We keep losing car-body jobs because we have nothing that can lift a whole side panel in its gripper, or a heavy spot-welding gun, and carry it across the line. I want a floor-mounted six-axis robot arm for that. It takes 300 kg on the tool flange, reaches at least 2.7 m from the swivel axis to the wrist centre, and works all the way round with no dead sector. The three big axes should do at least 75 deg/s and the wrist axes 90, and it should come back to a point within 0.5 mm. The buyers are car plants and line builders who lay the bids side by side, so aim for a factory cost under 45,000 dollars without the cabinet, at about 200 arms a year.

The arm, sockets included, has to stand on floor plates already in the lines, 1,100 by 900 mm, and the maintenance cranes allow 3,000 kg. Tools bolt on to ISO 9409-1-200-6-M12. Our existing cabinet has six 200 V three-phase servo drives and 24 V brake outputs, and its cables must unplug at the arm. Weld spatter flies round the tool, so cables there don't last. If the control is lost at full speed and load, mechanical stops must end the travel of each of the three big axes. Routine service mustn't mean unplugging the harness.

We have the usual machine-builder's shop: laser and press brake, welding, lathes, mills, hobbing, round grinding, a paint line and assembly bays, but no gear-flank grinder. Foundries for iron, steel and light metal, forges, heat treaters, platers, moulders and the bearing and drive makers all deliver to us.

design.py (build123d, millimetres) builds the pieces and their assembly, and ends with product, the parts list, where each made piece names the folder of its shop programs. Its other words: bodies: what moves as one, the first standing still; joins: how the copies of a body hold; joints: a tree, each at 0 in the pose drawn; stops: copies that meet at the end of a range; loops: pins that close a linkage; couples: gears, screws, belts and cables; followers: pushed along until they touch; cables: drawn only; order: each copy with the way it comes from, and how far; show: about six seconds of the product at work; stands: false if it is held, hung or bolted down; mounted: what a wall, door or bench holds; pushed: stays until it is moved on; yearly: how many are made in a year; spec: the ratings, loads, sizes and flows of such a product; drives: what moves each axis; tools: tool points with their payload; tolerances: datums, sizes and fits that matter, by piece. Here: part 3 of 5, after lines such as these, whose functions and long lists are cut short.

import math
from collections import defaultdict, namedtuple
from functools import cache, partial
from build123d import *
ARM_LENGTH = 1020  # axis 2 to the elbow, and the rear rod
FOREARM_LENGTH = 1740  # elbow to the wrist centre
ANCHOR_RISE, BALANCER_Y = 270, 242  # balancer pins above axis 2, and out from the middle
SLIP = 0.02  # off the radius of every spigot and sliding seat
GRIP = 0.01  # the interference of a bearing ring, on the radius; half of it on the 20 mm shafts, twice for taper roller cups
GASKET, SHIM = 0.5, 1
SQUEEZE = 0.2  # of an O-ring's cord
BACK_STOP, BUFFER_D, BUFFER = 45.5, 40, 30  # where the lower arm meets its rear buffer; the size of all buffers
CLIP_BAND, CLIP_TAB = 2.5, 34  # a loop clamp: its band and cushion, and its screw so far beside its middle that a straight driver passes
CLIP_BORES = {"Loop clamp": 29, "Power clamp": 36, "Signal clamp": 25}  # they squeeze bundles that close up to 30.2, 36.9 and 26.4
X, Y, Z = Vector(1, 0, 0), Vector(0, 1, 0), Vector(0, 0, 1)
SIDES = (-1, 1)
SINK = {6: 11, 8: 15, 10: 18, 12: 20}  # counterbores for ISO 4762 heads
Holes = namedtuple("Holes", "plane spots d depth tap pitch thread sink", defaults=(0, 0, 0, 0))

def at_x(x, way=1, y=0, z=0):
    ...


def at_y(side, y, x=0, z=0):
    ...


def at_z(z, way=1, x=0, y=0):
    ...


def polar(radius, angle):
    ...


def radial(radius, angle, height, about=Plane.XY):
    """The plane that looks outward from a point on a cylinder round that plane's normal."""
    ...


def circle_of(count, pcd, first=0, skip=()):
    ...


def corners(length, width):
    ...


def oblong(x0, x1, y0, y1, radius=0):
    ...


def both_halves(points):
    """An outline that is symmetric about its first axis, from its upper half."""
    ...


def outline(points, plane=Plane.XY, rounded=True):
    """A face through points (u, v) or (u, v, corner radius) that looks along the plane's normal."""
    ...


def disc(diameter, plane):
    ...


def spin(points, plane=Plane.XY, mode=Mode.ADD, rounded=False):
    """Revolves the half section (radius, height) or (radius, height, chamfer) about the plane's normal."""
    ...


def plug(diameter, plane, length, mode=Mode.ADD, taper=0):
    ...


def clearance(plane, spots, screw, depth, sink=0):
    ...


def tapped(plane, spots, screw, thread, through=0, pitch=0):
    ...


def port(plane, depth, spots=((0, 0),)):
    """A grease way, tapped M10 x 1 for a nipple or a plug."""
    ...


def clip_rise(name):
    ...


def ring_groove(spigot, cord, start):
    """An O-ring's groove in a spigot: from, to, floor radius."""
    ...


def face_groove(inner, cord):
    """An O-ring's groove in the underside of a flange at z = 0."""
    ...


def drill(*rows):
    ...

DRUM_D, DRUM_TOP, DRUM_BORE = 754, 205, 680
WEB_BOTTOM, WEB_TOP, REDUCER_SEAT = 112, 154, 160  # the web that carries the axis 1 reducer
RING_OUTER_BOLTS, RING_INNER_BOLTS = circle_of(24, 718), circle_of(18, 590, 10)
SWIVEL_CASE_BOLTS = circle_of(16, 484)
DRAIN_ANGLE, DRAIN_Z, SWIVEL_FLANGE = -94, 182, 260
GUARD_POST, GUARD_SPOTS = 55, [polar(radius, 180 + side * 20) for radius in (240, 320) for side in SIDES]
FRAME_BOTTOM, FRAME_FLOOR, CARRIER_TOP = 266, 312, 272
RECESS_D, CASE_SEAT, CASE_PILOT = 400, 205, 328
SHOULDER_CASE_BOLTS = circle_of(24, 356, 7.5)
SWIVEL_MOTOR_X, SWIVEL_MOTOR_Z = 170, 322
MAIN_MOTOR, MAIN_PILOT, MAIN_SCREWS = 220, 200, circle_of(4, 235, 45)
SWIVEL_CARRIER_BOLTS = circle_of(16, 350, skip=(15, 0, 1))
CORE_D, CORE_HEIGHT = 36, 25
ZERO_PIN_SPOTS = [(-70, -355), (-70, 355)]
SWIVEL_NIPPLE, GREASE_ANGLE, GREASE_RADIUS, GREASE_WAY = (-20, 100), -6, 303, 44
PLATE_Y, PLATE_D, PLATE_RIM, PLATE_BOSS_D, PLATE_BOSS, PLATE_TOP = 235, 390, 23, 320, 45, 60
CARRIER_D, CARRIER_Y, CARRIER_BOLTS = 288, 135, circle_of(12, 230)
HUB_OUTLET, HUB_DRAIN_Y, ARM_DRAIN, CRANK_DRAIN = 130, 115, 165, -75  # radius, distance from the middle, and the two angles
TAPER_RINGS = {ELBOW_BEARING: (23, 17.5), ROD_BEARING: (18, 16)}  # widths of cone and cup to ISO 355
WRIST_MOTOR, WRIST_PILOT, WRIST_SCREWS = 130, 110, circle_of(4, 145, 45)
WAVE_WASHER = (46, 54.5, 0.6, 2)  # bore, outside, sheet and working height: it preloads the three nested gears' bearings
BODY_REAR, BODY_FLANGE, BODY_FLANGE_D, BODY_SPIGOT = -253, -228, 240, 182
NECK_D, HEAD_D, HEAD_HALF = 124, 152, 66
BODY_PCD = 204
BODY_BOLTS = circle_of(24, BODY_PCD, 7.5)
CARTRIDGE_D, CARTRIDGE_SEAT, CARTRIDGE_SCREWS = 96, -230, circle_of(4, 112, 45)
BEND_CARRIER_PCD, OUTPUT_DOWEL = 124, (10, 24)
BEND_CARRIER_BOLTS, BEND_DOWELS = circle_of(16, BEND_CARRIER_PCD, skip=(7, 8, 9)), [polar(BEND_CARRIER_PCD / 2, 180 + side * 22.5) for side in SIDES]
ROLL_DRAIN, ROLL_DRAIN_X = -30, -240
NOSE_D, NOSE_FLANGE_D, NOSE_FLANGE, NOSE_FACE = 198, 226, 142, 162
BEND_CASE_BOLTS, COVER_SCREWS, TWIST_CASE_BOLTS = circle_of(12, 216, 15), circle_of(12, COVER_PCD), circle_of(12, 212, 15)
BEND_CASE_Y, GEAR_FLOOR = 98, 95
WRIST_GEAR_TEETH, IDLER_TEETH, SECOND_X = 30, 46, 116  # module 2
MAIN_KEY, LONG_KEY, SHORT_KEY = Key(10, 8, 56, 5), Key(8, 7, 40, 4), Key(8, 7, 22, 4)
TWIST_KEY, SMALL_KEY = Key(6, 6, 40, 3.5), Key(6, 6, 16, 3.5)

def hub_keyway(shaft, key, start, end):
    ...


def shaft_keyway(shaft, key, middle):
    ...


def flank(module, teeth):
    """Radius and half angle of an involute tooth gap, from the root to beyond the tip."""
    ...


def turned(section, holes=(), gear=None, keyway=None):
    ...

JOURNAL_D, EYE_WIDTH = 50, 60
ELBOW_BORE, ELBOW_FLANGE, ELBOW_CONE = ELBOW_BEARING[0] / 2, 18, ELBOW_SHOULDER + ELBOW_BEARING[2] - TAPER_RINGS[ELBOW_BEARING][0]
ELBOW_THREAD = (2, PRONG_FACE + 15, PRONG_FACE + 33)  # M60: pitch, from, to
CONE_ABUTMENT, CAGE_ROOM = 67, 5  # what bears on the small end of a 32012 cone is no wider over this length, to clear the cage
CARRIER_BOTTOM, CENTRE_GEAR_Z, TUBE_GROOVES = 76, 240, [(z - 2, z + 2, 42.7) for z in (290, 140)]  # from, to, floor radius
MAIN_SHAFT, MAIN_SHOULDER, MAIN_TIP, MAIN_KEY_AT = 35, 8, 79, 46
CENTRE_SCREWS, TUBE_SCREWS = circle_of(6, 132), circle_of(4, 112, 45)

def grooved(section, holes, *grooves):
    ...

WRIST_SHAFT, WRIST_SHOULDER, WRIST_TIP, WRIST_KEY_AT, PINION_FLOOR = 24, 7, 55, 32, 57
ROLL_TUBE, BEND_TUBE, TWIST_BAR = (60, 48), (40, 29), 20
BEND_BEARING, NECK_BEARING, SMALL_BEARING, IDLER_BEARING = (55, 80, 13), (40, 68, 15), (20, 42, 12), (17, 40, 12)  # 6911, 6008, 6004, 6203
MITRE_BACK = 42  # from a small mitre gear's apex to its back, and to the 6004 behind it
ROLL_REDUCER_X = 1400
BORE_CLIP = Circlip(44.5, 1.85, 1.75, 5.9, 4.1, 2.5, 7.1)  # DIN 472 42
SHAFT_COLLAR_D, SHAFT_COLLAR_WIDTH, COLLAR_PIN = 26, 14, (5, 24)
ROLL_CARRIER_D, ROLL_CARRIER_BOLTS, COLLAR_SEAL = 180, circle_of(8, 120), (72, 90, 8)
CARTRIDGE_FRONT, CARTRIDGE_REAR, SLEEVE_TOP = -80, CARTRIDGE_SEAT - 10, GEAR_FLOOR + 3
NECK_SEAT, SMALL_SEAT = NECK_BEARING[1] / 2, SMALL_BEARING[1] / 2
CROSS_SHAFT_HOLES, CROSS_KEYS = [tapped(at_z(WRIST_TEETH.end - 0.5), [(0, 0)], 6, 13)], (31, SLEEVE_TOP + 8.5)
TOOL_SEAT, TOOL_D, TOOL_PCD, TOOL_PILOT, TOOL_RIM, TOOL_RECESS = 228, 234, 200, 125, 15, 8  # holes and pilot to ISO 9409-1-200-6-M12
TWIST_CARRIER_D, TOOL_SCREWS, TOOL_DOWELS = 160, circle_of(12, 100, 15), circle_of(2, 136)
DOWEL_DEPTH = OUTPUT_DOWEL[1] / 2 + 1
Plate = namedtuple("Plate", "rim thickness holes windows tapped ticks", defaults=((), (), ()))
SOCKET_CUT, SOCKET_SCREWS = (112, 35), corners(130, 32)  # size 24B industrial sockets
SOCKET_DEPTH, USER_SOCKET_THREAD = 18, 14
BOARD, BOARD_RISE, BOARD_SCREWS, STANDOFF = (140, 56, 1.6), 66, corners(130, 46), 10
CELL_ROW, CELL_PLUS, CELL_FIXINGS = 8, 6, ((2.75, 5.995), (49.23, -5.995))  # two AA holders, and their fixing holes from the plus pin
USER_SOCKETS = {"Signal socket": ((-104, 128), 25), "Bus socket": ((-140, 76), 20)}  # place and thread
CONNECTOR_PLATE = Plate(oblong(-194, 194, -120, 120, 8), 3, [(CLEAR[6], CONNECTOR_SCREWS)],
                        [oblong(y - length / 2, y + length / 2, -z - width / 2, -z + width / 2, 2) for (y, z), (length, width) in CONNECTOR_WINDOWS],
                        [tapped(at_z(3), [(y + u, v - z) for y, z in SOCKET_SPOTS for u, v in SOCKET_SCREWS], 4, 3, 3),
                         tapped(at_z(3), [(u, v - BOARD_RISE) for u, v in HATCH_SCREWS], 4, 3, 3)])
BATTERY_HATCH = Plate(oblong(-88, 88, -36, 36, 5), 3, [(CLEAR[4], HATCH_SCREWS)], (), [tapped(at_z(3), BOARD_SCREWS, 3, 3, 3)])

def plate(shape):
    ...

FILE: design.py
def make_connector_plate():
    return plate(CONNECTOR_PLATE)


def make_battery_hatch():
    return plate(BATTERY_HATCH)


def make_battery_board():
    length, width, thickness = BOARD
    return plate(Plate(oblong(-length / 2, length / 2, -width / 2, width / 2), thickness,
                       [(3.2, BOARD_SCREWS), (2.64, [(side * (CELL_PLUS + x), CELL_ROW + side * y) for side in SIDES for x, y in CELL_FIXINGS])]))


# ---------------------------------------------------------------- bought: servo motors, shaft toward +z, sockets on +y
Motor = namedtuple("Motor", "square corner pilot screws screw flange body cap_d cap shaft shoulder tip key key_at end_screw power_at power_thread")
MAIN = Motor(MAIN_MOTOR, 44, MAIN_PILOT, MAIN_SCREWS, 12, 20, 196, 100, 45, MAIN_SHAFT, MAIN_SHOULDER, MAIN_TIP, MAIN_KEY, MAIN_KEY_AT, 16, 138, 36)
SMALL = Motor(WRIST_MOTOR, 20, WRIST_PILOT, WRIST_SCREWS, 8, 13, 190, 84, 42, WRIST_SHAFT, WRIST_SHOULDER, WRIST_TIP, LONG_KEY, WRIST_KEY_AT, 10, 140, 32)
SIGNAL_THREAD, SOCKET_LENGTH = 22, 16


def motor_sockets(motor):
    """The foot and thread of the power and brake socket, and of the encoder socket."""
    return [(Plane((0, motor.square / 2, -motor.power_at), x_dir=X, z_dir=Y), motor.power_thread),
            (Plane((0, motor.cap_d / 2 + 2, -motor.body - motor.cap / 2), x_dir=X, z_dir=Y), SIGNAL_THREAD)]


def motor_inside(motor):
    """Radius of stator, rotor and journals."""
    return 0.42 * motor.square, 0.26 * motor.square, motor.shaft / 2 + 3, -motor.flange - 8, -0.66 * motor.body, -0.74 * motor.body, 12 - motor.body


def motor_case(motor):
    half, (stator, _, journal, start, _, _, back) = motor.square / 2, motor_inside(motor)
    with BuildPart() as part:
        extrude(outline(oblong(-half, half, -half, half, motor.corner * 0.55), at_z(0, -1), rounded=False), motor.flange)
        for top, bottom, less in ((motor.flange, 0.84 * motor.body, 0.02 * motor.square), (0.84 * motor.body, motor.body, 0.03 * motor.square)):
            extrude(outline(oblong(less - half, half - less, less - half, half - less, motor.corner), at_z(-top, -1), rounded=False), bottom - top)
        chamfer(part.faces().sort_by(Axis.Z)[0].edges(), 4)
        for spot in motor.screws:
            plug(1.9 * motor.screw, at_z(-motor.flange, -1, *spot), motor.body, Mode.SUBTRACT)
        plug(motor.pilot - 2 * SLIP, at_z(0), 5)
        spin([(0, -motor.body), (motor.cap_d / 2, -motor.body), (motor.cap_d / 2, -motor.body - motor.cap, 5), (0, -motor.body - motor.cap)])
        plug(1.28 * motor.cap_d, at_z(-motor.body, -1), 5)  # the encoder cap's flange, and its screws
        for spot in circle_of(4, 1.14 * motor.cap_d, 45):
            plug(7, at_z(-motor.body - 5, -1, *spot), 4)
            hexagon(3, at_z(-motor.body - 9, 1, *spot), 2.5, Mode.SUBTRACT)
        for spot in corners(0.8 * motor.square, 0.24 * motor.square):  # the brake housing's screws
            plug(1.1 * motor.screw, at_z(-motor.body, 1, *spot), 2, Mode.SUBTRACT)
            hexagon(0.5 * motor.screw, at_z(2 - motor.body, 1, *spot), 4, Mode.SUBTRACT)
        for foot, thread in motor_sockets(motor):
            plug(thread + 8, foot, -8)
            plug(thread, foot, SOCKET_LENGTH)
        spin([(0, 5), (journal + 0.05, 5), (journal + 0.05, start + 8), (stator, start + 8), (stator, back), (journal + 0.05, back),
              (journal + 0.05, -motor.body - 2),
              (motor.cap_d / 2 - 8, -motor.body - 2), (motor.cap_d / 2 - 8, 6 - motor.body - motor.cap), (0, 6 - motor.body - motor.cap)], mode=Mode.SUBTRACT)
        drill(clearance(at_z(0), motor.screws, motor.screw, motor.flange))
    return part.part


def motor_stator(motor):
    stator, rotor, _, start, end, _, _ = motor_inside(motor)
    return turned([(rotor + 1, start - 14), (rotor + 6, start - 14), (rotor + 6, start, 4), (stator - 8, start, 4), (stator - 8, start - 14),
                   (stator, start - 14),
                   (stator, end + 14), (stator - 8, end + 14), (stator - 8, end, 4), (rotor + 6, end, 4), (rotor + 6, end + 14), (rotor + 1, end + 14)])


def motor_brake(motor):
    stator, _, journal, _, _, start, back = motor_inside(motor)
    return turned([(journal + 1, back), (stator - 6, back), (stator - 6, start, 3), (journal + 1, start)])


def motor_encoder(motor):
    top, rim = -motor.body - 2, motor.cap_d / 2 - 10
    return turned([(5.05, top), (rim, top), (rim, top - 6), (24, top - 6), (24, top - 28, 2), (0, top - 28), (0, top - 19), (5.05, top - 19)])


def shaft_end(motor):
    return tapped(at_z(motor.tip), [(0, 0)], motor.end_screw, 2.2 * motor.end_screw)


def motor_rotor(motor):
    _, rotor, journal, start, end, _, _ = motor_inside(motor)
    with BuildPart() as part:
        spin([(0, motor.tip), (motor.shaft / 2 - 0.005, motor.tip, 1), (motor.shaft / 2 - 0.005, motor.shoulder), (journal, motor.shoulder),
              (journal, start + 7.9), (journal + 5, start + 7.9), (journal + 5, start - 14),
              (rotor, start - 14), (rotor, end + 14), (journal, end + 14), (journal, -motor.body - 1.9), (5, -motor.body - 1.9), (5, -motor.body - 20),
              (0, -motor.body - 20)])
        shaft_keyway(motor.shaft, motor.key, motor.key_at)
        drill(shaft_end(motor))
    return part.part


def plug_outlet(thread):
    """Where the lead leaves an angled plug, along +x."""
    return Vector(1.4 * thread, 0, 2.3 * thread)


def angled_plug(thread):
    outlet = plug_outlet(thread)
    with BuildPart() as part:
        spin([(0, SOCKET_LENGTH + 1), (thread / 2, SOCKET_LENGTH + 1), (thread / 2, 2), (0.66 * thread, 2, 1), (0.66 * thread, 0.8 * thread, 1),
              (0.5 * thread, 0.8 * thread), (0.5 * thread, 1.1 * thread),
              (0.58 * thread, 1.1 * thread, 1), (0.58 * thread, 1.5 * thread, 1), (0.48 * thread, 1.5 * thread),
              (0.48 * thread, outlet.Z + 0.48 * thread, 0.3 * thread), (0, outlet.Z + 0.48 * thread)])
        spin([(0, 0), (0.4 * thread, 0), (0.4 * thread, 0.7 * thread), (0.5 * thread, 0.7 * thread, 1), (0.5 * thread, 1.1 * thread, 1),
              (0.34 * thread, 1.1 * thread), (0.3 * thread, outlet.X), (0, outlet.X)], at_x(0, z=outlet.Z))
    return part.part


# ---------------------------------------------------------------- bought: slewing ring and two-stage cycloidal reducers
RING_TOP = 250
RING_INNER_HOLES = clearance(at_z(FRAME_BOTTOM), RING_INNER_BOLTS, 12, FRAME_BOTTOM - 212)
SWIVEL_RATIO, SHOULDER_RATIO, ROLL_RATIO, BEND_RATIO, TWIST_RATIO = 37, 201, 59, 59, 81
SWIVEL_CARRIER_TAPS, SWIVEL_INPUT_TAPS = tapped(at_z(CARRIER_BOTTOM, -1), TUBE_SCREWS, 6, 13), tapped(at_z(CENTRE_GEAR_Z), CENTRE_SCREWS, 8, 19)
SHOULDER_LENGTH, SHOULDER_MOTOR_AT = 112, PLATE_Y + PLATE_TOP - CARRIER_Y
ROLL_LENGTH = FOREARM_LENGTH + BODY_REAR - ROLL_REDUCER_X
ROLL_CASE_TAPS, ROLL_CARRIER_TAPS = tapped(at_z(ROLL_LENGTH), BODY_BOLTS, 8, 18), tapped(at_z(0, -1), ROLL_CARRIER_BOLTS, 12, 22)
BEND_LENGTH, BEND_SINK, BIG_MITRE_BACK = 46, 10.5, 60
TWIST_FLANGE, TWIST_CARRIER_TAPS = 14, tapped(at_z(TOOL_SEAT - NOSE_FACE), TOOL_SCREWS, 10, 20)
TWIST_APEX, TWIST_INPUT_END = SECOND_X - NOSE_FACE, 40
# The twist carrier is open in the middle, so that an anvil backs the input shaft while its mitre gear is pressed on; a plug shuts it after
CENTRE_PLUG = (24, 1.5, 12, 12)  # DIN 906: thread, pitch, length and socket
TWIST_CENTRE_PORT = tapped(TWIST_CARRIER_TAPS.plane, [(0, 0)], CENTRE_PLUG[0], CENTRE_PLUG[2] + 4, TOOL_SEAT - NOSE_FACE - TWIST_INPUT_END, CENTRE_PLUG[1])
# O-rings, bore and cord: in the faces of the roll carrier, the bend carrier and the twist case, and round each grease outlet
ROLL_FACE_RING, BEND_FACE_RING, TWIST_FACE_RING, PORT_RING = (95, 2.5), (100, 2), (170, 2.5), (8, 2)
BEND_CASE_GROOVE = ring_groove(200, 2.5, BEND_CASE_Y - HEAD_HALF - 8)
SHOULDER_OUTLET = 15  # the angle of the carrier's grease outlet


def outlet_hole(plane, spot, diameter, depth):
    """A grease way, with the recess for its O-ring."""
    inner, cord = PORT_RING
    return Holes(plane, [spot], diameter, depth, sink=(inner + 2 * cord, (1 - SQUEEZE) * cord))


def slewing_outer_ring():
    return turned([(322, DRUM_TOP - 6), (DRUM_BORE / 2 - SLIP, DRUM_TOP - 6), (DRUM_BORE / 2 - SLIP, DRUM_TOP), (DRUM_D / 2, DRUM_TOP, 1),
                   (DRUM_D / 2, RING_TOP, 2), (322, RING_TOP), (322, 242), (334.1, 230), (322, 218)],
                  [clearance(at_z(RING_TOP), RING_OUTER_BOLTS, 12, RING_TOP - DRUM_TOP), Holes(at_z(RING_TOP), ZERO_PIN_SPOTS, 8, 16)])


def slewing_inner_ring():
    return turned([(262, 212), (321, 212), (321, 217.1), (334, 230), (321, 242.9), (321, RING_TOP + 2), (338, RING_TOP + 2), (338, FRAME_BOTTOM, 1.5),
                   (270 - SLIP, FRAME_BOTTOM),
                   (270 - SLIP, CARRIER_TOP - 1, 0.5), (262, CARRIER_TOP - 1)],
                  [RING_INNER_HOLES, Holes(at_z(FRAME_BOTTOM), [polar(GREASE_RADIUS, GREASE_ANGLE)], 5, 40),
                   Holes(radial(335, GREASE_ANGLE, 230), [(0, 0)], 4, 335 - GREASE_RADIUS)])


# The slewing ring alone bears the frame. The axis 1 reducer has no main bearings: its carrier floats 1 mm each way, and finds its middle before it is bolted.
SWIVEL_OUTLET = port(radial(SWIVEL_FLANGE, DRAIN_ANGLE, DRAIN_Z), 12)
CARRIER_RING = 423  # the O-ring between carrier and frame
OUTLET_WAY = 180 + 180 / 16  # between two of the carrier's bolts, the grease goes down to a groove that leads it to the outlet


def swivel_reducer_case():
    return turned([(205.1, 85), (220 - SLIP, 85, 1), (220 - SLIP, REDUCER_SEAT), (SWIVEL_FLANGE, REDUCER_SEAT, 1), (SWIVEL_FLANGE, 190, 1), (222, 190),
                   (222, 230, 1), (205.1, 230), (205.1, 205), (195.1, 205), (195.1, 110), (205.1, 110)],
                  [clearance(at_z(190), SWIVEL_CASE_BOLTS, 12, 190 - REDUCER_SEAT), SWIVEL_OUTLET, SWIVEL_OUTLET._replace(d=5, depth=66, tap=0)])


def swivel_reducer_carrier():
    with BuildPart() as part:
        spin([(45, CARRIER_BOTTOM), (205, CARRIER_BOTTOM, 1), (205, 109), (195, 109), (195, 206), (205, 206), (205, 232), (222, 232),
              (222, CARRIER_TOP, 1), (150, CARRIER_TOP), (150, 234), (75.1, 234), (75.1, 180.1), (82, 180.1), (82, 159.9), (45, 159.9)])
        spin(oblong(CARRIER_RING / 2 - 0.5, CARRIER_RING / 2 + 3.5, CARRIER_TOP - 2.4, CARRIER_TOP), mode=Mode.SUBTRACT)
        spin(oblong(190, 195, DRAIN_Z - 4, DRAIN_Z + 4), mode=Mode.SUBTRACT)
        drill(Holes(at_z(CARRIER_TOP), [(SWIVEL_MOTOR_X, 0)], 50, 59, sink=(72, 35)),
              Holes(at_z(234), [polar(140, OUTLET_WAY)], 8, 58), Holes(radial(196, OUTLET_WAY, DRAIN_Z), [(0, 0)], 6, 56),
              clearance(at_z(CARRIER_TOP), SWIVEL_CARRIER_BOLTS, 16, CARRIER_TOP - CARRIER_BOTTOM), SWIVEL_CARRIER_TAPS)
    return part.part


def swivel_reducer_input():
    return turned([(47, 160), (81, 160), (81, 180), (75, 180), (75, CENTRE_GEAR_Z), (55 - SLIP, CENTRE_GEAR_Z), (55 - SLIP, CENTRE_GEAR_Z + 20, 1),
                   (47, CENTRE_GEAR_Z + 20)], [SWIVEL_INPUT_TAPS])


def shoulder_reducer_case():
    seat, top, pilot = CASE_SEAT - CARRIER_Y, PLATE_Y - CARRIER_Y, CASE_PILOT / 2 - SLIP
    return turned([(144.1, 13), (pilot, 13, 1), (pilot, seat), (192, seat, 1), (192, top, 1), (pilot, top), (pilot, top + 7, 1), (144.1, top + 7),
                   (144.1, 84), (134.1, 84), (134.1, 36), (144.1, 36)],
                  [clearance(at_z(top), SHOULDER_CASE_BOLTS, 12, top - seat)])


def shoulder_reducer_carrier():
    rim, discs, inlet = CARRIER_D / 2 - SLIP, 60, SHOULDER_OUTLET + 180
    with BuildPart() as part:
        spin([(0, 0), (rim, 0, 0.5), (rim, 35.9), (134, 35.9), (134, 84.1), (rim, 84.1), (rim, 106), (134, 106), (134, SHOULDER_LENGTH),
              (30.1, SHOULDER_LENGTH), (30.1, 60.1), (36, 60.1), (36, 39.9), (0, 39.9)])
        spin(oblong(128, 134, discs - 4, discs + 4), mode=Mode.SUBTRACT)  # with the two bores, the grease's way through crank bearings and discs
        drill(Holes(at_z(SHOULDER_LENGTH), [polar(70, inlet)], 8, SHOULDER_LENGTH - discs + 4), Holes(radial(135, inlet, discs), [(0, 0)], 6, 65),
              outlet_hole(at_z(0, -1), polar(HUB_OUTLET, -SHOULDER_OUTLET), 7, discs),
              clearance(at_z(SHOULDER_LENGTH), CARRIER_BOLTS, 16, SHOULDER_LENGTH))
    return part.part


def shoulder_reducer_input():
    top, floor = SHOULDER_MOTOR_AT - MAIN_SHOULDER, SHOULDER_MOTOR_AT - MAIN_TIP - 3
    return turned([(0, 40), (35, 40), (35, 60), (30, 60), (30, top, 1.5), (MAIN_SHAFT / 2, top, 0.8), (MAIN_SHAFT / 2, floor), (0, floor)],
                  keyway=(MAIN_SHAFT, MAIN_KEY, floor, top))


ROLL_DISCS = 34  # where the grease crosses from carrier to case


def roll_reducer_case():
    outlet = polar(BODY_PCD / 2, ROLL_DRAIN)
    return turned([(90.1, 10), (111, 10, 1), (111, ROLL_LENGTH, 1), (BODY_SPIGOT / 2, ROLL_LENGTH), (BODY_SPIGOT / 2, 80), (36.1, 80), (36.1, 74),
                   (90.1, 74), (90.1, 59), (82.1, 59), (82.1, 23), (90.1, 23)],
                  [ROLL_CASE_TAPS, outlet_hole(at_z(ROLL_LENGTH), outlet, 5, ROLL_LENGTH - ROLL_DISCS + 3),
                   Holes(radial(BODY_PCD / 2, ROLL_DRAIN, ROLL_DISCS), [(0, 0)], 4, 22)])


def roll_reducer_carrier():
    rim, inlet = ROLL_CARRIER_D / 2 - SLIP, 157.5
    with BuildPart() as part:
        spin([(36.1, 0), (rim, 0, 0.5), (rim, 22.9), (82, 22.9), (82, 59.1), (rim, 59.1), (rim, 73), (36.1, 73), (36.1, 60.1), (42, 60.1), (42, 39.9),
              (36.1, 39.9)])
        face_groove(*ROLL_FACE_RING)
        spin(oblong(77, 82, ROLL_DISCS - 3, ROLL_DISCS + 3), mode=Mode.SUBTRACT)  # with the two bores, the grease's way through the discs
        drill(ROLL_CARRIER_TAPS, Holes(at_z(0, -1), [polar(41, -inlet)], 5, ROLL_DISCS + 3), Holes(radial(83, inlet, ROLL_DISCS), [(0, 0)], 4, 42))
    return part.part


def roll_reducer_input():
    return turned([(30, -30, 1), (36, -30, 1.5), (36, 40), (41, 40), (41, 60), (36, 60), (36, 79), (24.5, 79), (24.5, 40), (30, 40)],
                  keyway=(ROLL_TUBE[0], LONG_KEY, -30, 40))


def bend_reducer_case():
    seat, cover = BEND_CASE_Y - HEAD_HALF, BEND_LENGTH + 6
    return grooved([(80.1, 6), (100 - SLIP, 6, 1), (100 - SLIP, seat), (116, seat, 0.5), (116, BEND_LENGTH, 0.5), (92, BEND_LENGTH), (92, cover, 1),
                    (25.1, cover), (25.1, cover - 5),
                    (80.1, cover - 5), (80.1, 35), (74.1, 35), (74.1, 15), (80.1, 15)],
                   [clearance(at_z(BEND_LENGTH), BEND_CASE_BOLTS, 8, BEND_LENGTH - seat), Holes(at_z(cover), BEND_CARRIER_BOLTS, SINK[10], 5)], BEND_CASE_GROOVE)


def bend_reducer_carrier():
    pilot = CARTRIDGE_D / 2 - SLIP
    with BuildPart() as part:
        spin([(25.1, -5), (pilot, -5, 0.5), (pilot, 0), (80, 0, 0.5), (80, 14.9), (74, 14.9), (74, 35.1), (80, 35.1), (80, BEND_LENGTH),
              (25.1, BEND_LENGTH), (25.1, 32.1), (31, 32.1), (31, 13.9), (25.1, 13.9)])
        face_groove(*BEND_FACE_RING)
        drill(clearance(at_z(BEND_LENGTH), BEND_CARRIER_BOLTS, 10, BEND_LENGTH, BEND_SINK), Holes(at_z(0, -1), BEND_DOWELS, OUTPUT_DOWEL[0], DOWEL_DEPTH))
    return part.part


def bend_reducer_input():
    shoulder = BIG_MITRE_BACK - HEAD_HALF
    with BuildPart() as part:
        spin([(0, shoulder - 25), (20 + GRIP, shoulder - 25, 0.5), (20 + GRIP, shoulder), (25, shoulder), (25, 14), (30, 14), (30, 32), (25, 32),
              (25, BEND_LENGTH + 6), (0, BEND_LENGTH + 6)])
        shaft_keyway(BEND_TUBE[0], SHORT_KEY, shoulder - 12)
    return part.part


def twist_reducer_case():
    with BuildPart() as part:
        spin([(66, -5), (75 - SLIP, -5, 0.5), (75 - SLIP, 0), (NOSE_FLANGE_D / 2, 0, 1), (NOSE_FLANGE_D / 2, TWIST_FLANGE, 1), (100, TWIST_FLANGE),
              (100, 61, 2), (80.1, 61), (80.1, 46), (74.1, 46), (74.1, 20), (80.1, 20), (80.1, 5), (66, 5)])
        face_groove(*TWIST_FACE_RING)
        drill(clearance(at_z(TWIST_FLANGE), TWIST_CASE_BOLTS, 6, TWIST_FLANGE))
    return part.part


def twist_reducer_carrier():
    rim, top, floor = TWIST_CARRIER_D / 2 - SLIP, TOOL_SEAT - NOSE_FACE, TWIST_INPUT_END + 0.1
    return turned([(14.1, 6), (rim, 6), (rim, 19.9), (74, 19.9), (74, 46.1), (rim, 46.1), (rim, top, 0.5), (0, top), (0, floor), (21, floor), (21, 19.9),
                   (14.1, 19.9)], [TWIST_CARRIER_TAPS, TWIST_CENTRE_PORT, Holes(at_z(top), TOOL_DOWELS, OUTPUT_DOWEL[0], DOWEL_DEPTH)])


def twist_reducer_input():
    with BuildPart() as part:
        spin([(0, TWIST_APEX + 19), (10 + GRIP, TWIST_APEX + 19, 0.5), (10 + GRIP, TWIST_APEX + MITRE_BACK), (14, TWIST_APEX + MITRE_BACK), (14, 20),
              (20, 20), (20, TWIST_INPUT_END), (0, TWIST_INPUT_END)])
        shaft_keyway(TWIST_BAR, SMALL_KEY, TWIST_APEX + CROSS_KEYS[0])
    return part.part


# ---------------------------------------------------------------- bought: mitre gears, apex at the origin, a tooth on +x
BIG_MITRE, SMALL_MITRE = (2.5, 36, 17), (2, 24, 10)  # module, teeth, face width


def set_screw_hole(bore_d, hub, back):
    """The tapped hole in a mitre gear's hub, a quarter turn from its keyway."""
    return tapped(at_y(1, hub / 2, z=back - 6), [(0, 0)], 6 if bore_d > TWIST_BAR else 5, (hub - bore_d) / 2 + 1, (hub - bore_d) / 2 + 1)


def mitre_front(size):
    """Radius and height of the rim of a mitre gear's front face."""
    module, teeth, face = size
    cone = module * teeth / math.sqrt(2)
    along, under = cone - face, 1.6 * module * (1 - face / cone)
    return (along - under) / math.sqrt(2), (along + under) / math.sqrt(2)


def mitre_gear(size, hub, back, bore_d, key, counterbore=None):
    module, teeth, face = size
    cone = module * teeth / math.sqrt(2)
    small = 1 - face / cone

    def spot(along, high):
        return (along + high) / math.sqrt(2), (along - high) / math.sqrt(2)

    front, rim = mitre_front(size), spot(cone, -2.2 * module)
    inner = [(counterbore[0] / 2, front[1]), (counterbore[0] / 2, counterbore[1]), (bore_d / 2, counterbore[1])] if counterbore else [(bore_d / 2, front[1])]
    section = [spot(cone, r * math.cos(math.radians(a)) - cone) + (r * math.sin(math.radians(a)),) for r, a in flank(module, teeth * math.sqrt(2))]
    rim_points = [Vector(r, way * (across + 0.05), z) * 1.04 for way in SIDES for r, z, across in section[::way]]
    gap = Solid(Shell([Face(Wire.make_polygon(rim_points)),
                       *(Face(Wire.make_polygon([Vector(), a, b])) for a, b in zip(rim_points, rim_points[1:] + rim_points[:1]))]))
    with BuildPart() as part:
        spin([*inner, (bore_d / 2, back), (hub / 2, back, 0.5), (hub / 2, rim[1]), rim, spot(cone, module), spot(cone - face, module * small), front])
        add([gap.rotate(Axis.Z, (k + 0.5) * 360 / teeth) for k in range(teeth)], mode=Mode.SUBTRACT)
        hub_keyway(bore_d, key, inner[-1][1], back)
        drill(set_screw_hole(bore_d, hub, back))
        if counterbore:
            start = MITRE_BACK - BORE_CLIP.thickness
            spin(oblong(0, BORE_CLIP.groove / 2, start, start + BORE_CLIP.slot), mode=Mode.SUBTRACT)
    return part.part


# ---------------------------------------------------------------- bought: gas balancers, from the eye along +z
BALANCER_SHORT, BALANCER_LONG = ARM_LENGTH - ANCHOR_RISE - 5, 1045  # between the eyes; the arm meets its buffers 33 short of the long end
BARREL_D, BARREL_TOP, GLAND_D, GLAND_TOP, GLAND_END, PISTON_ROD_D, PISTON_D = 140, 100, 164, 588, 642, 56, 110
HEAD_EYE_D, FOOT_EYE_D = 128, 108


def balancer_eye(diameter):
    spin([(JOURNAL_D / 2, -EYE_WIDTH / 2, 1), (diameter / 2, -EYE_WIDTH / 2, 5), (diameter / 2, EYE_WIDTH / 2, 5), (JOURNAL_D / 2, EYE_WIDTH / 2, 1)],
         at_y(1, 0))


def balancer_barrel():
    floor = GLAND_END - 20
    with BuildPart() as part:
        spin([(0, BARREL_TOP), (BARREL_D / 2, BARREL_TOP, 24), (BARREL_D / 2, GLAND_TOP), (GLAND_D / 2, GLAND_TOP, 5), (GLAND_D / 2, GLAND_END, 8),
              (PISTON_ROD_D / 2 + 0.05, GLAND_END), (PISTON_ROD_D / 2 + 0.05, floor),
              (PISTON_D / 2 + 0.05, floor), (PISTON_D / 2 + 0.05, floor - 345), (8, floor - 345), (8, floor - 360), (PISTON_D / 2, floor - 360),
              (PISTON_D / 2, BARREL_TOP + 30), (0, BARREL_TOP + 30)], rounded=True)
        extrude(outline([(-56, 32), (56, 32), (50, BARREL_TOP + 4), (-50, BARREL_TOP + 4)], at_y(-1, 0)), EYE_WIDTH / 2 - 5, both=True)
        plug(HEAD_EYE_D, at_y(1, -EYE_WIDTH), 2 * EYE_WIDTH, Mode.SUBTRACT)
        for spot in circle_of(6, 126):
            plug(18, at_z(GLAND_END, 1, *spot), 10)
    return part.part


def balancer_head():
    with BuildPart() as part:
        balancer_eye(HEAD_EYE_D)
    return part.part


def balancer_rod():
    piston = BALANCER_LONG - GLAND_END + 20
    return turned([(0, 98), (PISTON_ROD_D / 2, 98), (PISTON_ROD_D / 2, piston), (PISTON_D / 2, piston, 1), (PISTON_D / 2, piston + 40, 1), (0, piston + 40)])


def balancer_rod_eye():
    with BuildPart() as part:
        extrude(outline([(-46, 27), (46, 27), (33, 60, 20), (33, 98, 4), (-33, 98, 4), (-33, 60, 20)], at_y(-1, 0)), EYE_WIDTH / 2 - 0.5, both=True)
        balancer_eye(FOOT_EYE_D)
    return part.part


# ---------------------------------------------------------------- bought: bearings, seals and fasteners
def ball_track(size):
    inner, outer, width = size
    return (inner + outer) / 4, min(0.145 * (outer - inner), 0.3 * width)


def ball_outer_ring(size):
    (_, outer, width), (track, ball) = size, ball_track(size)
    with BuildPart() as part:
        spin([(track + 0.6 * ball, 0), (outer / 2, 0, 0.5), (outer / 2, width, 0.5), (track + 0.6 * ball, width)])
        with Locations((0, 0, width / 2)):
            Torus(track, ball + 0.04, mode=Mode.SUBTRACT)
        for start in (0.04, 0.86):  # the seals
            spin(oblong(track - 0.6 * ball + 0.05, track + 0.7 * ball, start * width, (start + 0.1) * width))
    return part.part


def ball_inner_ring(size):
    (inner, _, width), (track, ball) = size, ball_track(size)
    with BuildPart() as part:
        spin([(inner / 2, 0, 0.5), (track - 0.6 * ball, 0), (track - 0.6 * ball, width), (inner / 2, width, 0.5)])
        with Locations((0, 0, width / 2)), PolarLocations(track, min(int(2 * track / ball), 16), 5):
            Sphere(ball)
    return part.part


def roller_track(size):
    """Radius of the outer raceway at the cup's back and at its front."""
    inner, outer, _ = size
    back = outer / 2 - 0.17 * (outer - inner)
    return back, back + 0.25 * TAPER_RINGS[size][1]


def taper_outer_ring(size):
    outer, cup, (back, front) = size[1], TAPER_RINGS[size][1], roller_track(size)
    return turned([(back + 0.04, 0), (outer / 2, 0, 1), (outer / 2, cup), (front + 0.04, cup)])


def taper_inner_ring(size):
    (inner, outer, width), (cone, cup), (back, front) = size, TAPER_RINGS[size], roller_track(size)
    roller, way = 0.2 * (outer - inner), Vector(front - back, 0, cup).normalized()
    start = Vector(back, 0, 0) + way * 0.12 * width - Vector(way.Z, 0, -way.X) * roller / 2
    with BuildPart() as part:
        spin([(inner / 2, width - cone), (start.X - 0.3 * roller, width - cone), (start.X - 0.3 * roller + 0.17 * width, 0.88 * width),
              (start.X + 0.2 * width, 0.88 * width), (start.X + 0.2 * width, width), (inner / 2, width, 1)])
        add([Solid.make_cylinder(roller / 2, 0.62 * width, Plane(start, z_dir=way)).rotate(Axis.Z, 360 * k / 17 + 5) for k in range(17)])
    return part.part


def lip_seal(size):
    """Its back lies on z = 0; lip and open side look along z."""
    inner, outer, width = size
    return turned([(outer / 2, 0, 0.5), (outer / 2, width), (outer / 2 - 2, width), (outer / 2 - 2, 2), (inner / 2 + 3, 2), (inner / 2 + 3, width - 1),
                   (inner / 2 + 1, width - 1), (inner / 2, width - 2), (inner / 2, width - 3), (inner / 2 + 1, 0)])


def o_ring(inner, cord):
    with BuildPart() as part:
        Torus((inner + cord) / 2, cord / 2)
    return part.part


def hexagon(across, plane, length, mode=Mode.ADD):
    extrude(outline(circle_of(6, across / math.cos(math.radians(30))), plane), length, mode=mode)


def cap_screw(size, length):  # ISO 4762
    head, socket = {3: (5.5, 2.5), 4: (7, 3), 5: (8.5, 4), 6: (10, 5), 8: (13, 6), 10: (16, 8), 12: (18, 10), 16: (24, 14), 20: (30, 17)}[size]
    with BuildPart() as part:
        spin([(0, -length), (size / 2, -length, min(0.6, size / 10)), (size / 2, 0), (head / 2, 0), (head / 2, size, size / 10), (0, size)])
        hexagon(socket, at_z(size, -1), 0.55 * size, Mode.SUBTRACT)
    return part.part


def set_screw(size):  # ISO 4026, as long as it is thick
    with BuildPart() as part:
        spin([(0, -size), (size / 2, -size, 0.6), (size / 2, 0), (0, 0)])
        hexagon(size / 2, at_z(0, -1), 0.39 * size, Mode.SUBTRACT)
    return part.part


def parallel_key(key):
    with BuildPart() as part:
        with BuildSketch():
            SlotOverall(key.length, key.width)
        extrude(amount=key.height)
    return part.part


def washer(inner, outer, thickness):
    return turned(oblong(inner / 2, outer / 2, 0, thickness))


EYE_BOLT_D = 24  # thread, major diameter
EYE_BOLT_PITCH = 3  # thread pitch
EYE_BOLT_L = 36  # thread length below the collar
EYE_BOLT_COLLAR = 50  # collar diameter
EYE_BOLT_E = 18  # collar height
EYE_BOLT_OUTER = 90  # ring, outer diameter
EYE_BOLT_INNER = 50  # ring, inner diameter
EYE_BOLT_H = 90  # from the seat to the ring's top

def make_eye_bolt_bolt():
    wire = (EYE_BOLT_OUTER - EYE_BOLT_INNER) / 2
    middle = EYE_BOLT_H - EYE_BOLT_OUTER / 2
    with BuildPart() as bolt:
        Cylinder(EYE_BOLT_D / 2, EYE_BOLT_L, align=(Align.CENTER, Align.CENTER, Align.MAX))
        chamfer(bolt.faces().sort_by(Axis.Z)[0].edges(), EYE_BOLT_PITCH * 0.6)
        # the collar rises as a cone into the ring
        Cylinder(EYE_BOLT_COLLAR / 2, 0.45 * EYE_BOLT_E, align=(Align.CENTER, Align.CENTER, Align.MIN))
        with Locations((0, 0, 0.45 * EYE_BOLT_E)):
            Cone(0.49 * EYE_BOLT_COLLAR, 0.28 * wire, 0.55 * EYE_BOLT_E, align=(Align.CENTER, Align.CENTER, Align.MIN))
        with Locations(Location((0, 0, middle), (90, 0, 0))):
            Torus(EYE_BOLT_OUTER / 2 - wire / 2, wire / 2)
    return bolt.part


def pipe_plug(size, pitch, length, socket):  # DIN 906
    with BuildPart() as part:
        spin([(0, -length), (size / 2, -length, 0.6 * pitch), (size / 2, 0), (0, 0)])
        hexagon(socket, at_z(0, -1), length / 2, Mode.SUBTRACT)
    return part.part


DRAIN_PIPE = DRUM_D // 2 - SWIVEL_FLANGE


def drain_pipe():
    with BuildPart() as part:
        spin([(2.5, -8), (5, -8, 0.6), (5, 0), (6.5, 0, 0.5), (6.5, DRAIN_PIPE, 0.5), (5, DRAIN_PIPE), (5, DRAIN_PIPE - 10), (2.5, DRAIN_PIPE - 10)])
        hexagon(6, at_z(DRAIN_PIPE - 10, -1), 6, Mode.SUBTRACT)
    return part.part


def dowel(diameter, length):  # ISO 2338, ISO 8734
    return turned([(0, 0), (diameter / 2, 0, 0.8), (diameter / 2, length, 0.8), (0, length)])


def diamond_dowel(diameter, length):
    """Its lower half is pressed in. The upper one slides, and is cut away along x to two lands; it locates along y only."""
    radius, land, waist = diameter / 2, diameter / 5, 0.4 * diameter
    with BuildPart() as part:
        spin([(0, 0), (radius + GRIP, 0, 0.8), (radius + GRIP, length / 2), (radius - SLIP, length / 2), (radius - SLIP, length, 0.8), (0, length)])
        for side in SIDES:
            relief = both_halves([(side * waist, 0), (side * land / 2, radius - 0.1), (side * land / 2, diameter), (side * diameter, diameter)])
            extrude(outline(relief, at_z(length / 2)), length, mode=Mode.SUBTRACT)
    return part.part


def spring_pin(diameter, length):  # ISO 8752
    bore_r = 0.3 * diameter
    with BuildPart() as part:
        spin([(bore_r, 0), (diameter / 2, 0, 0.4), (diameter / 2, length, 0.4), (bore_r, length)])
        extrude(outline(oblong(-0.25, 0.25, 0, diameter)), length, mode=Mode.SUBTRACT)
    return part.part


def bore_circlip(clip):  # DIN 472
    floor, lug = clip.groove / 2, clip.gap / 2 + 2 * clip.hole
    across, reach = clip.gap / 2 + clip.hole, floor - clip.lug + clip.hole
    with BuildPart() as part:
        with BuildSketch() as flat:
            Circle(floor)
            with Locations((0, -0.2 * clip.back)):
                Circle(floor - 0.8 * clip.back, mode=Mode.SUBTRACT)  # off centre: the ring thins towards its lugs
            add(outline(oblong(-lug, lug, -floor, 0)) & disc(2 * floor, Plane.XY) - disc(2 * (floor - clip.lug), Plane.XY))
            Rectangle(clip.gap, floor, align=(Align.CENTER, Align.MAX), mode=Mode.SUBTRACT)
            with Locations(*[(side * across, -math.sqrt(reach ** 2 - across ** 2)) for side in SIDES]):
                Circle(clip.hole / 2, mode=Mode.SUBTRACT)
        extrude(flat.sketch, clip.thickness)
    return part.part


def lock_nut():  # KMK 12
    with BuildPart() as part:
        spin([(ELBOW_BORE, 0, 0.5), (40, 0, 2.5), (40, 11, 0.5), (ELBOW_BORE, 11, 0.5)])
        with PolarLocations(40, 4, 45):
            Box(6, 7, 22, mode=Mode.SUBTRACT)
    return part.part


def wave_washer():
    inner, outer, sheet, height = WAVE_WASHER
    rims = [Edge.make_spline([(*polar(size / 2, angle), (height - sheet) / 2 * (1 + math.cos(math.radians(3 * angle)))) for angle in range(0, 360, 10)],
                             periodic=True) for size in (inner, outer)]
    with BuildPart() as part:
        extrude(Face.make_surface_from_curves(*rims), sheet, dir=Z)
    return part.part


def loop_clamp(name):
    rise = clip_rise(name)
    with BuildPart() as part:
        extrude(outline(oblong(0, CLIP_TAB + 7, -7.5, 7.5)), 2)
        plug(2 * rise, at_y(1, -7.5, z=rise), 15)
        plug(CLIP_BORES[name], at_y(1, -7.5, z=rise), 15, Mode.SUBTRACT)
        drill(clearance(at_z(2), [(CLIP_TAB, 0)], 6, 2))
    return part.part


def guard_post():
    with BuildPart() as part:
        hexagon(10, at_z(0), GUARD_POST)
        plug(6, at_z(0, -1), 10)
        plug(6, at_z(GUARD_POST, -1), 12, Mode.SUBTRACT)
    return part.part


def earth_lug():
    with BuildPart() as part:
        extrude(outline(oblong(-7, 14, -7, 7, 6)), 1)
        plug(8.4, at_z(0), 1, Mode.SUBTRACT)
        plug(7, at_x(10, z=3.5), 12)
        extrude(outline(oblong(8, 14, -2, 2)), 1)
    return part.part


GREASE_NIPPLE_D = 10  # thread, major diameter
GREASE_NIPPLE_DEEP = 5.5  # length of the thread
GREASE_NIPPLE_AF = 11  # hexagon, across flats
GREASE_NIPPLE_BODY = 3  # height of the hexagon
GREASE_NIPPLE_ANGLE = 0  # the head's lean from the thread's axis
GREASE_NIPPLE_Z = 3  # height at which the head's axis leaves the thread's
GREASE_NIPPLE_OUT = 0  # along the head's axis to its foot
GREASE_NIPPLE_HEAD = 6.5  # diameter of the head's bead, which the coupler grips


def make_grease_nipple_nipple():
    lean = math.radians(GREASE_NIPPLE_ANGLE)
    along = (math.sin(lean), 0, math.cos(lean))
    with BuildPart() as nipple:
        Cylinder(GREASE_NIPPLE_D / 2, GREASE_NIPPLE_DEEP, align=(Align.CENTER, Align.CENTER, Align.MAX))
        chamfer(nipple.edges().group_by(Axis.Z)[0], 0.6)
        with BuildSketch():
            RegularPolygon(GREASE_NIPPLE_AF / 2, 6, major_radius=False, rotation=30)  # a flat faces +x
        extrude(amount=GREASE_NIPPLE_BODY)
        with BuildSketch(Plane(origin=(0, 0, GREASE_NIPPLE_Z), x_dir=(along[2], 0, -along[0]), z_dir=(0, -1, 0))):  # half the head
            f = GREASE_NIPPLE_OUT
            Polygon((0, 0), (3, 0), (3, f), (2.45, f + 1.4), (2.45, f + 2.8), (GREASE_NIPPLE_HEAD / 2, f + 3.8), (GREASE_NIPPLE_HEAD / 2, f + 4.9),
                    (1.6, f + 7.5), (0, f + 7.5), align=None)
        revolve(axis=Axis((0, 0, GREASE_NIPPLE_Z), along))
        with Locations(Plane(origin=(0, 0, GREASE_NIPPLE_Z), x_dir=(along[2], 0, -along[0]), z_dir=along).offset(GREASE_NIPPLE_OUT + 7.5)):
            Cylinder(1, 1, mode=Mode.SUBTRACT)
            with Locations((0, 0, -0.9)):
                Sphere(0.9)  # the ball that closes it
        with Locations((0, 0, -GREASE_NIPPLE_DEEP)):
            Cylinder(1.25, GREASE_NIPPLE_DEEP + GREASE_NIPPLE_Z, align=(Align.CENTER, Align.CENTER, Align.MIN), mode=Mode.SUBTRACT)
    return nipple.part


HEXAGON_STANDOFF_MALE_M = 3  # both threads, major diameter
HEXAGON_STANDOFF_MALE_PITCH = 0.5  # thread pitch
HEXAGON_STANDOFF_MALE_L = 10  # length of the hexagon, the height that it gives
HEXAGON_STANDOFF_MALE_STUD = 6  # stud length
HEXAGON_STANDOFF_MALE_AF = 5.5  # width across flats
HEXAGON_STANDOFF_MALE_DEPTH = 6  # female thread depth


def make_hexagon_standoff_male_standoff():
    up, down = (Align.CENTER, Align.CENTER, Align.MIN), (Align.CENTER, Align.CENTER, Align.MAX)
    with BuildPart() as standoff:
        Cylinder(0.59 * HEXAGON_STANDOFF_MALE_AF, HEXAGON_STANDOFF_MALE_L, align=up)
        chamfer(standoff.edges().filter_by(GeomType.CIRCLE), 0.08 * HEXAGON_STANDOFF_MALE_AF)  # turned ends, which cut the hexagon's corners
        with BuildSketch():
            RegularPolygon(HEXAGON_STANDOFF_MALE_AF / 2, 6, major_radius=False, rotation=30)
        extrude(amount=HEXAGON_STANDOFF_MALE_L, mode=Mode.INTERSECT)
        with Locations((0, 0, HEXAGON_STANDOFF_MALE_L)):
            Cylinder(HEXAGON_STANDOFF_MALE_M / 2, HEXAGON_STANDOFF_MALE_DEPTH, align=down, mode=Mode.SUBTRACT)  # female thread, at its major diameter
        Cylinder(HEXAGON_STANDOFF_MALE_M / 2 - 0.65 * HEXAGON_STANDOFF_MALE_PITCH, 1.5 * HEXAGON_STANDOFF_MALE_PITCH, align=down)  # undercut
        with Locations((0, 0, -1.5 * HEXAGON_STANDOFF_MALE_PITCH)):
            Cylinder(HEXAGON_STANDOFF_MALE_M / 2, HEXAGON_STANDOFF_MALE_STUD - 1.5 * HEXAGON_STANDOFF_MALE_PITCH, align=down)  # stud
        chamfer(standoff.edges().group_by(Axis.Z)[0], 0.6 * HEXAGON_STANDOFF_MALE_PITCH)
    return standoff.part


def stop_pad():
    return turned([(0, -28), (5, -28, 0.6), (5, 0), (BUFFER_D / 2, 0), (BUFFER_D / 2, BUFFER, 3), (0, BUFFER)])


def pad_core():
    return turned([(0, -28), (5, -28, 0.6), (5, 0), (CORE_D / 2, 0), (CORE_D / 2, CORE_HEIGHT, 1.5), (0, CORE_HEIGHT)])


def pad_facing():
    return turned([(0, CORE_HEIGHT), (CORE_D / 2, CORE_HEIGHT, 1.5), (CORE_D / 2, 0), (BUFFER_D / 2, 0), (BUFFER_D / 2, BUFFER, 3), (0, BUFFER)])


def grommet(lead):
    return turned([(lead / 2, -22), (10, -22, 0.8), (10, 0), (13, 0), (13, 4, 1.5), (lead / 2, 4)])


def user_socket(size):
    return turned([(0, -USER_SOCKET_THREAD), (size / 2, -USER_SOCKET_THREAD, 0.6), (size / 2, 0), (0.66 * size, 0), (0.66 * size, 5, 1), (0.45 * size, 5),
                   (0.45 * size, 30), (0.86 * size, 30, 1), (0.86 * size, 46, 3), (0, 46)])


def base_socket():
    (length, width), (span, pitch) = SOCKET_CUT, (2 * v for v in SOCKET_SCREWS[-1])
    with BuildPart() as part:
        for side in SIDES:  # the locking levers, shut
            extrude(outline([(side * x, z, 2) for x, z in ((40, 9), (52, 8), (77, 40), (77, 54), (69, 54), (40, 20))], at_y(-1, 0)), 28.5, both=True)
        extrude(outline(oblong(-74, 74, -25.5, 25.5)), 60, mode=Mode.SUBTRACT)
        for side in SIDES:
            plug(8, at_y(1, -28.5, side * 47, 14), 57)
        extrude(outline(oblong(-span / 2 - 5, span / 2 + 5, -pitch / 2 - 6, pitch / 2 + 6, 4)), 4)
        extrude(outline(oblong(-length / 2 - 4, length / 2 + 4, -width / 2 - 4, width / 2 + 4, 5)), 29)
        extrude(outline(oblong(-length / 2 + 1, length / 2 - 1, -width / 2, width / 2, 3), at_z(29, -1)), 14, mode=Mode.SUBTRACT)
        extrude(outline(oblong(-length / 2 + 2, length / 2 - 2, -width / 2 + 1, width / 2 - 1, 2), at_z(0, -1)), SOCKET_DEPTH)
        drill(clearance(at_z(4), SOCKET_SCREWS, 4, 4))
    return part.part


# ---------------------------------------------------------------- the list of pieces
ORANGE, BLACK, STEEL = "#f8701a paint", "black paint", "ground steel"
IRON, MITRE_STEEL, ALLOY_STEEL = "ductile iron", "case-hardening steel 16MnCr5", "alloy steel 42CrMo4"
MADE = {
    **dict.fromkeys(["Base", "Swivel frame", "Motor plate", "Lower arm", "Crank", "Rear rod", "Elbow housing", "Forearm", "Roll collar", "Wrist body",
                     "Tilt housing"], (IRON, ORANGE)),
    "Counterweight": ("cast steel", ORANGE), "Gear case": ("aluminium A356", ORANGE),
    **dict.fromkeys(["Motor riser", "Wrist cover", "Gear cover"], ("aluminium 6061-T6", ORANGE)),
    **dict.fromkeys(["Rod pin", "Elbow pin", "Balancer pin"], (ALLOY_STEEL, ORANGE)), **dict.fromkeys(["Pin cap", "Eye cap"], ("steel C45", ORANGE)),
    **dict.fromkeys(["Centre gear", "Swivel pinion", "Roll pinion", "Bend pinion", "Twist pinion", "Roll gear", "Bend gear", "Twist gear", "Wrist gear",
                     "Idler"], (ALLOY_STEEL, STEEL)),
    **dict.fromkeys(["Roll shaft", "Bend shaft", "Twist shaft"], ("steel C45", "bright steel")), "Cross shaft": (ALLOY_STEEL, "bright steel"),
    **dict.fromkeys(["Cable tube", "Neck cartridge", "Trunnion", "Bearing sleeve", "Idler post"], ("steel C45", "bright steel")),
    "Tool flange": ("steel C45", "blackened steel"), "Side plate": ("brass C260", "brass"), "Rating plate": ("aluminium 5052-H32", BLACK),
    **dict.fromkeys(["Connector plate", "User plate"], ("mild steel S235", ORANGE)), "Battery board": ("FR4", "green plastic"),
    "Elbow bush": ("steel C45", ORANGE), "Elbow spacer": ("steel C45", "bright steel"), "Stop slide": ("structural steel S355", "zinc steel"),
    "Cable guard": ("mild steel S235", "zinc steel"), "Index plate": ("aluminium 5052-H32", "aluminium"),
    **dict.fromkeys(["Case gasket", "Cover gasket"], ("card", "grey paper")),
    "Crush tube": ("mild steel S235", "zinc steel"), **dict.fromkeys(["Stop keeper", "Battery hatch"], ("mild steel S235", ORANGE)),
    **dict.fromkeys(["Steady sleeve", "Shaft collar"], ("steel C45", "bright steel")),
}
PIECES = {name: {"folder": name.lower().replace(" ", "_"), "material": material, "finish": finish} for name, (material, finish) in MADE.items()}
BOUGHT_SHAPES = {}


def listed(point):
    return [round(v, 5) + 0.0 for v in point]


def thread(male, size, pitch, start, end):
    return {"male": male, "d": size, "pitch": pitch, "from": listed(start), "to": listed(end)}


def threads_of(*rows):
    return [thread(False, row.tap, row.pitch, row.plane.from_local_coords((*spot, 0)), row.plane.from_local_coords((*spot, -row.thread))) for row in rows
            for spot in row.spots]


def buy(name, sold_as, shape, **facts):
    PIECES[name], BOUGHT_SHAPES[name] = {"bought": sold_as, **facts}, shape
    return name


for kind, motor, rating, grams in (("Main", MAIN, "5.9 kW, 37.5 N m at 1500 rpm, 3000 rpm at most, 200 V, 220 flange", (11000, 13500, 8500, 4700, 300)),
                                   ("Wrist", SMALL, "3 kW, 14.3 N m at 2000 rpm, 3000 rpm at most, 200 V, 130 flange", (3300, 4700, 2900, 1400, 200))):
    unit = f"AC servo motor {rating}, with shaft seal, thermal protector, 24 V spring brake and 17-bit absolute encoder"
    sockets = [thread(True, size, 1.5, foot.origin, foot.origin + Y * SOCKET_LENGTH) for foot, size in motor_sockets(motor)]
    buy(f"{kind} motor", unit, partial(motor_case, motor), material="aluminium", finish=BLACK, grams=grams[0], threads=sockets)
    buy(f"{kind} motor stator", unit, partial(motor_stator, motor), material="steel and copper", finish="copper", grams=grams[1])
    buy(f"{kind} motor rotor", unit, partial(motor_rotor, motor), material="steel", finish=STEEL, grams=grams[2], threads=threads_of(shaft_end(motor)))
    buy(f"{kind} motor brake", unit, partial(motor_brake, motor), material="steel", finish="zinc steel", grams=grams[3])
    buy(f"{kind} motor encoder", unit, partial(motor_encoder, motor), material="aluminium", finish="grey plastic", grams=grams[4])
PLUGS = {size: buy(name, f"keyed angled motor plug, MIL-DTL-5015 shell {shell}", partial(angled_plug, size), material="aluminium", finish="#3a3a32 paint",
                   grams=grams, threads=[thread(False, size, 1.5, Z * 2, Z * (SOCKET_LENGTH + 1))])
         for size, name, shell, grams in ((MAIN.power_thread, "Large plug", "24, power and brake", 260),
                                          (SMALL.power_thread, "Small plug", "20, insert 20-15, 7 x 23 A, power and brake", 170),
                                          (SIGNAL_THREAD, "Encoder plug", "14S, screened, signals only", 70))}
for name, shape, grams in (("Slewing outer ring", slewing_outer_ring, 40000), ("Slewing inner ring", slewing_inner_ring, 50000)):
    buy(name, "bolted crossed roller slewing bearing 524 x 754 x 61, sealed", shape, material="bearing steel", finish=ORANGE, grams=grams)
for name, rating, parts in (
        ("Swivel", f"hollow component set, {SWIVEL_RATIO}:1, 4900 N m",
         ((swivel_reducer_case, 36000, [SWIVEL_OUTLET]), (swivel_reducer_carrier, 118000, [SWIVEL_CARRIER_TAPS]), (swivel_reducer_input, 6000, [SWIVEL_INPUT_TAPS]))),
        ("Shoulder", f"{SHOULDER_RATIO}:1, 7000 N m", ((shoulder_reducer_case, 25000, ()), (shoulder_reducer_carrier, 50000, ()),
            (shoulder_reducer_input, 2100, ()))),
        ("Roll", f"hollow, {ROLL_RATIO}:1, 1600 N m", ((roll_reducer_case, 8500, [ROLL_CASE_TAPS]), (roll_reducer_carrier, 11500, [ROLL_CARRIER_TAPS]),
            (roll_reducer_input, 1400, ()))),
        ("Bend", f"flat, {BEND_RATIO}:1, 1400 N m", ((bend_reducer_case, 5000, ()), (bend_reducer_carrier, 5900, ()), (bend_reducer_input, 1100, ()))),
        ("Twist", f"{TWIST_RATIO}:1, 900 N m", ((twist_reducer_case, 7400, ()), (twist_reducer_carrier, 8300, [TWIST_CARRIER_TAPS, TWIST_CENTRE_PORT]),
            (twist_reducer_input, 400, ())))):
    for part_name, (shape, grams, taps) in zip(("case", "carrier", "input"), parts):
        bearings = "without main bearings, with seal" if name == "Swivel" else "with main bearings and seal"
        buy(f"{name} reducer {part_name}", f"cycloidal reducer, {rating}, {bearings}", shape, material="alloy steel", grams=grams, threads=threads_of(*taps),
            finish=ORANGE if shape is twist_reducer_case else "blackened steel" if part_name == "case" else STEEL)
for name, shape, finish, grams in (("Balancer barrel", balancer_barrel, ORANGE, 30000), ("Balancer head", balancer_head, "blackened steel", 4900),
                                   ("Balancer rod", balancer_rod, "chrome", 8500), ("Balancer eye", balancer_rod_eye, ORANGE, 4500)):
    buy(name, "nitrogen gas spring, pulling, 11 kN shut to 14.5 kN drawn out, 300 stroke, with bushed eyes", shape, material="steel", finish=finish, grams=grams)
MITRES = {"Bend mitre pinion": (BIG_MITRE, 54, -CARTRIDGE_FRONT, BEND_TUBE[0], SHORT_KEY, (2 * SMALL_SEAT, MITRE_BACK + SMALL_BEARING[2])),
          "Bend mitre wheel": (BIG_MITRE, 58, BIG_MITRE_BACK, BEND_TUBE[0], SHORT_KEY), "Twist mitre": (SMALL_MITRE, 31, MITRE_BACK, TWIST_BAR, SMALL_KEY)}
for (name, sizes), grams in zip(MITRES.items(), (700, 600, 140)):
    (module, teeth, _), hub, back, bore_d = sizes[:4]
    buy(name, f"mitre bevel gear, module {module}, {teeth} teeth, hardened, bored and keyed ({name.lower()})", partial(mitre_gear, *sizes),
        material=MITRE_STEEL, finish=STEEL, grams=grams,
        threads=threads_of(set_screw_hole(bore_d, hub, back)))
buy("Eye bolt", "eye bolt DIN580 M24, 1800 kg, steel C15E, zinc-plated", make_eye_bolt_bolt, material="forged steel C15E", finish=ORANGE, grams=809,
    threads=[thread(True, 24, 3, Z * -36, Z * 0)])
for name, (size, pitch, length, socket), grams in (("Drain plug", (10, 1, 8, 5), 4), ("Centre plug", CENTRE_PLUG, 32)):
    buy(name, f"hexagon socket pipe plug DIN906 M{size}x{pitch}", partial(pipe_plug, size, pitch, length, socket), material="steel", finish="blackened steel",
        grams=grams, threads=[thread(True, size, pitch, Z * -length, Z * 0)])
buy("Drain pipe", f"grease extension pipe M10x1, {DRAIN_PIPE} long, with hexagon socket", drain_pipe, material="steel", finish="zinc steel", grams=100,
    threads=[thread(True, 10, 1, Z * -8, Z * 0), thread(False, 10, 1, Z * DRAIN_PIPE, Z * (DRAIN_PIPE - 10))])
buy("Lock nut", "bearing lock nut KMK 12, M60 x 2, with locking insert", lock_nut, material="steel", finish=ORANGE, grams=170,
    threads=[thread(False, 60, ELBOW_THREAD[0], Z * 0, Z * 11)])
buy("Wave washer", "wave spring washer for bearing 6907, 54.5 x 46 x 0.6, 120 N", wave_washer, material="spring steel", finish="bright steel", grams=3.2,
    flexible=True)
buy("Dowel", "ISO2338 8x24", partial(dowel, 8, 24))
# Beside a round dowel or a pilot, a further dowel is a diamond pin that fixes only the angle
for name, size, grams in (("Diamond dowel", (8, 24), 7.6), ("Output dowel", OUTPUT_DOWEL, 11.9)):
    buy(name, "hardened diamond dowel pin {} p6 x {}, steel".format(*size), partial(diamond_dowel, *size), material="hardened steel, 60 HRC", finish=STEEL, grams=grams)
buy("Spring pin", "slotted spring pin {} x {}, heavy duty, ISO 8752".format(*COLLAR_PIN), partial(spring_pin, *COLLAR_PIN), material="spring steel",
    finish="blackened steel", grams=2.3)
buy("Bore circlip", f"bore circlip DIN 472 42 x {BORE_CLIP.thickness}, groove {BORE_CLIP.groove} x {BORE_CLIP.slot}", partial(bore_circlip, BORE_CLIP),
    material="spring steel", finish="blackened steel", grams=5.4)
buy("Earth washer", "ISO7089 M8", partial(washer, 8.4, 16, 1.6))
buy("Earth lug", "ring terminal M8 for 10 mm2, tinned copper", earth_lug, material="copper", finish="zinc steel", grams=5)
for name, size in CLIP_BORES.items():
    buy(name, f"rubber-lined loop clamp with a long tab, for a bundle of {size} mm, steel 15 wide, M6", partial(loop_clamp, name), material="zinc steel",
        finish="black rubber", grams=round(0.7 * size))
buy("Guard post", f"male-female hexagon standoff M6 x {GUARD_POST} + 10, 10 across flats, steel", guard_post, material="zinc steel", finish="zinc steel",
    grams=37, threads=[thread(True, 6, 1, Z * -10, Z * 0), thread(False, 6, 1, Z * GUARD_POST, Z * (GUARD_POST - 12))])
for name, inner, outer, kind in (("Rod shim", 40, 50, "DIN 988"), ("Elbow shim", 60, CONE_ABUTMENT, "narrow, for a bearing's cone")):
    buy(name, f"shim ring {inner} x {outer} x {SHIM}, steel, {kind}", partial(washer, inner + 0.1, outer - 0.1, SHIM), material="spring steel",
        finish="bright steel", grams=round(0.006 * (outer ** 2 - inner ** 2)))
buy("Grease nipple", "grease nipple M10x1, DIN 71412 A, straight", make_grease_nipple_nipple, material="zinc steel", finish="zinc steel", grams=6.1,
    threads=[thread(True, 10, 1, Z * -5.5, Z * 0)])
buy("Standoff", "male-female hexagon standoff M3 x 10 + 6, 5.5 across flats, brass", make_hexagon_standoff_male_standoff, material="brass", finish="brass",
    grams=2.23,
    threads=[thread(True, 3, 0.5, Z * -0.75, Z * -6), thread(False, 3, 0.5, Z * STANDOFF, Z * (STANDOFF - HEXAGON_STANDOFF_MALE_DEPTH))])
STUD = [thread(True, 10, 1.5, Z * -28, Z * 0)]
buy("Stop pad", "urethane buffer 40 x 30, 90 Shore A, with M10 stud", stop_pad, material="rubber", finish="#d8b860 plastic", grams=80, threads=STUD)
CORED_BUFFER = "stop 40 x 30 with M10 stud, steel, faced with urethane rubber of 90 Shore A"
buy("Pad core", CORED_BUFFER, pad_core, material="steel", finish=STEEL, grams=217, threads=STUD)
for name, finish in (("Front pad", "#d8b860 plastic"), ("Rubber pad", "black rubber")):
    buy(name, CORED_BUFFER, pad_facing, material="rubber", finish=finish, grams=13)
MAIN_LEAD, WRIST_LEAD, SIGNAL_LEAD, EARTH_LEAD, BATTERY_LEAD = 14, 11, 8, 6, 4
for name, lead in (("Grommet", MAIN_LEAD), ("Small grommet", SIGNAL_LEAD)):
    buy(name, f"push-in rubber grommet for a 20 mm hole and a cable of {lead} mm", partial(grommet, lead), material="rubber", finish="black rubber", grams=5)
for name, insert, grams in (("Base socket", "6 x 100 A + 6 x 16 A + earth, 690 V", 520), ("Base signal socket", "108 x 10 A, 250 V, screened", 380)):
    buy(name, f"industrial bulkhead socket, size 24B, two locking levers, coded, crimp contacts, {insert}", base_socket, material="aluminium", finish="grey paint", grams=grams)
for (name, (_, size)), poles, finish in zip(USER_SOCKETS.items(), (19, 5), ("#c82818 plastic", "black plastic")):
    buy(name, f"round panel socket M{size}, {poles} poles, 60 V, keyed, with dust cap", partial(user_socket, size), material="PA6", finish=finish,
        grams=3 * size, threads=[thread(True, size, 1.5, Z * -USER_SOCKET_THREAD, Z * 0)])
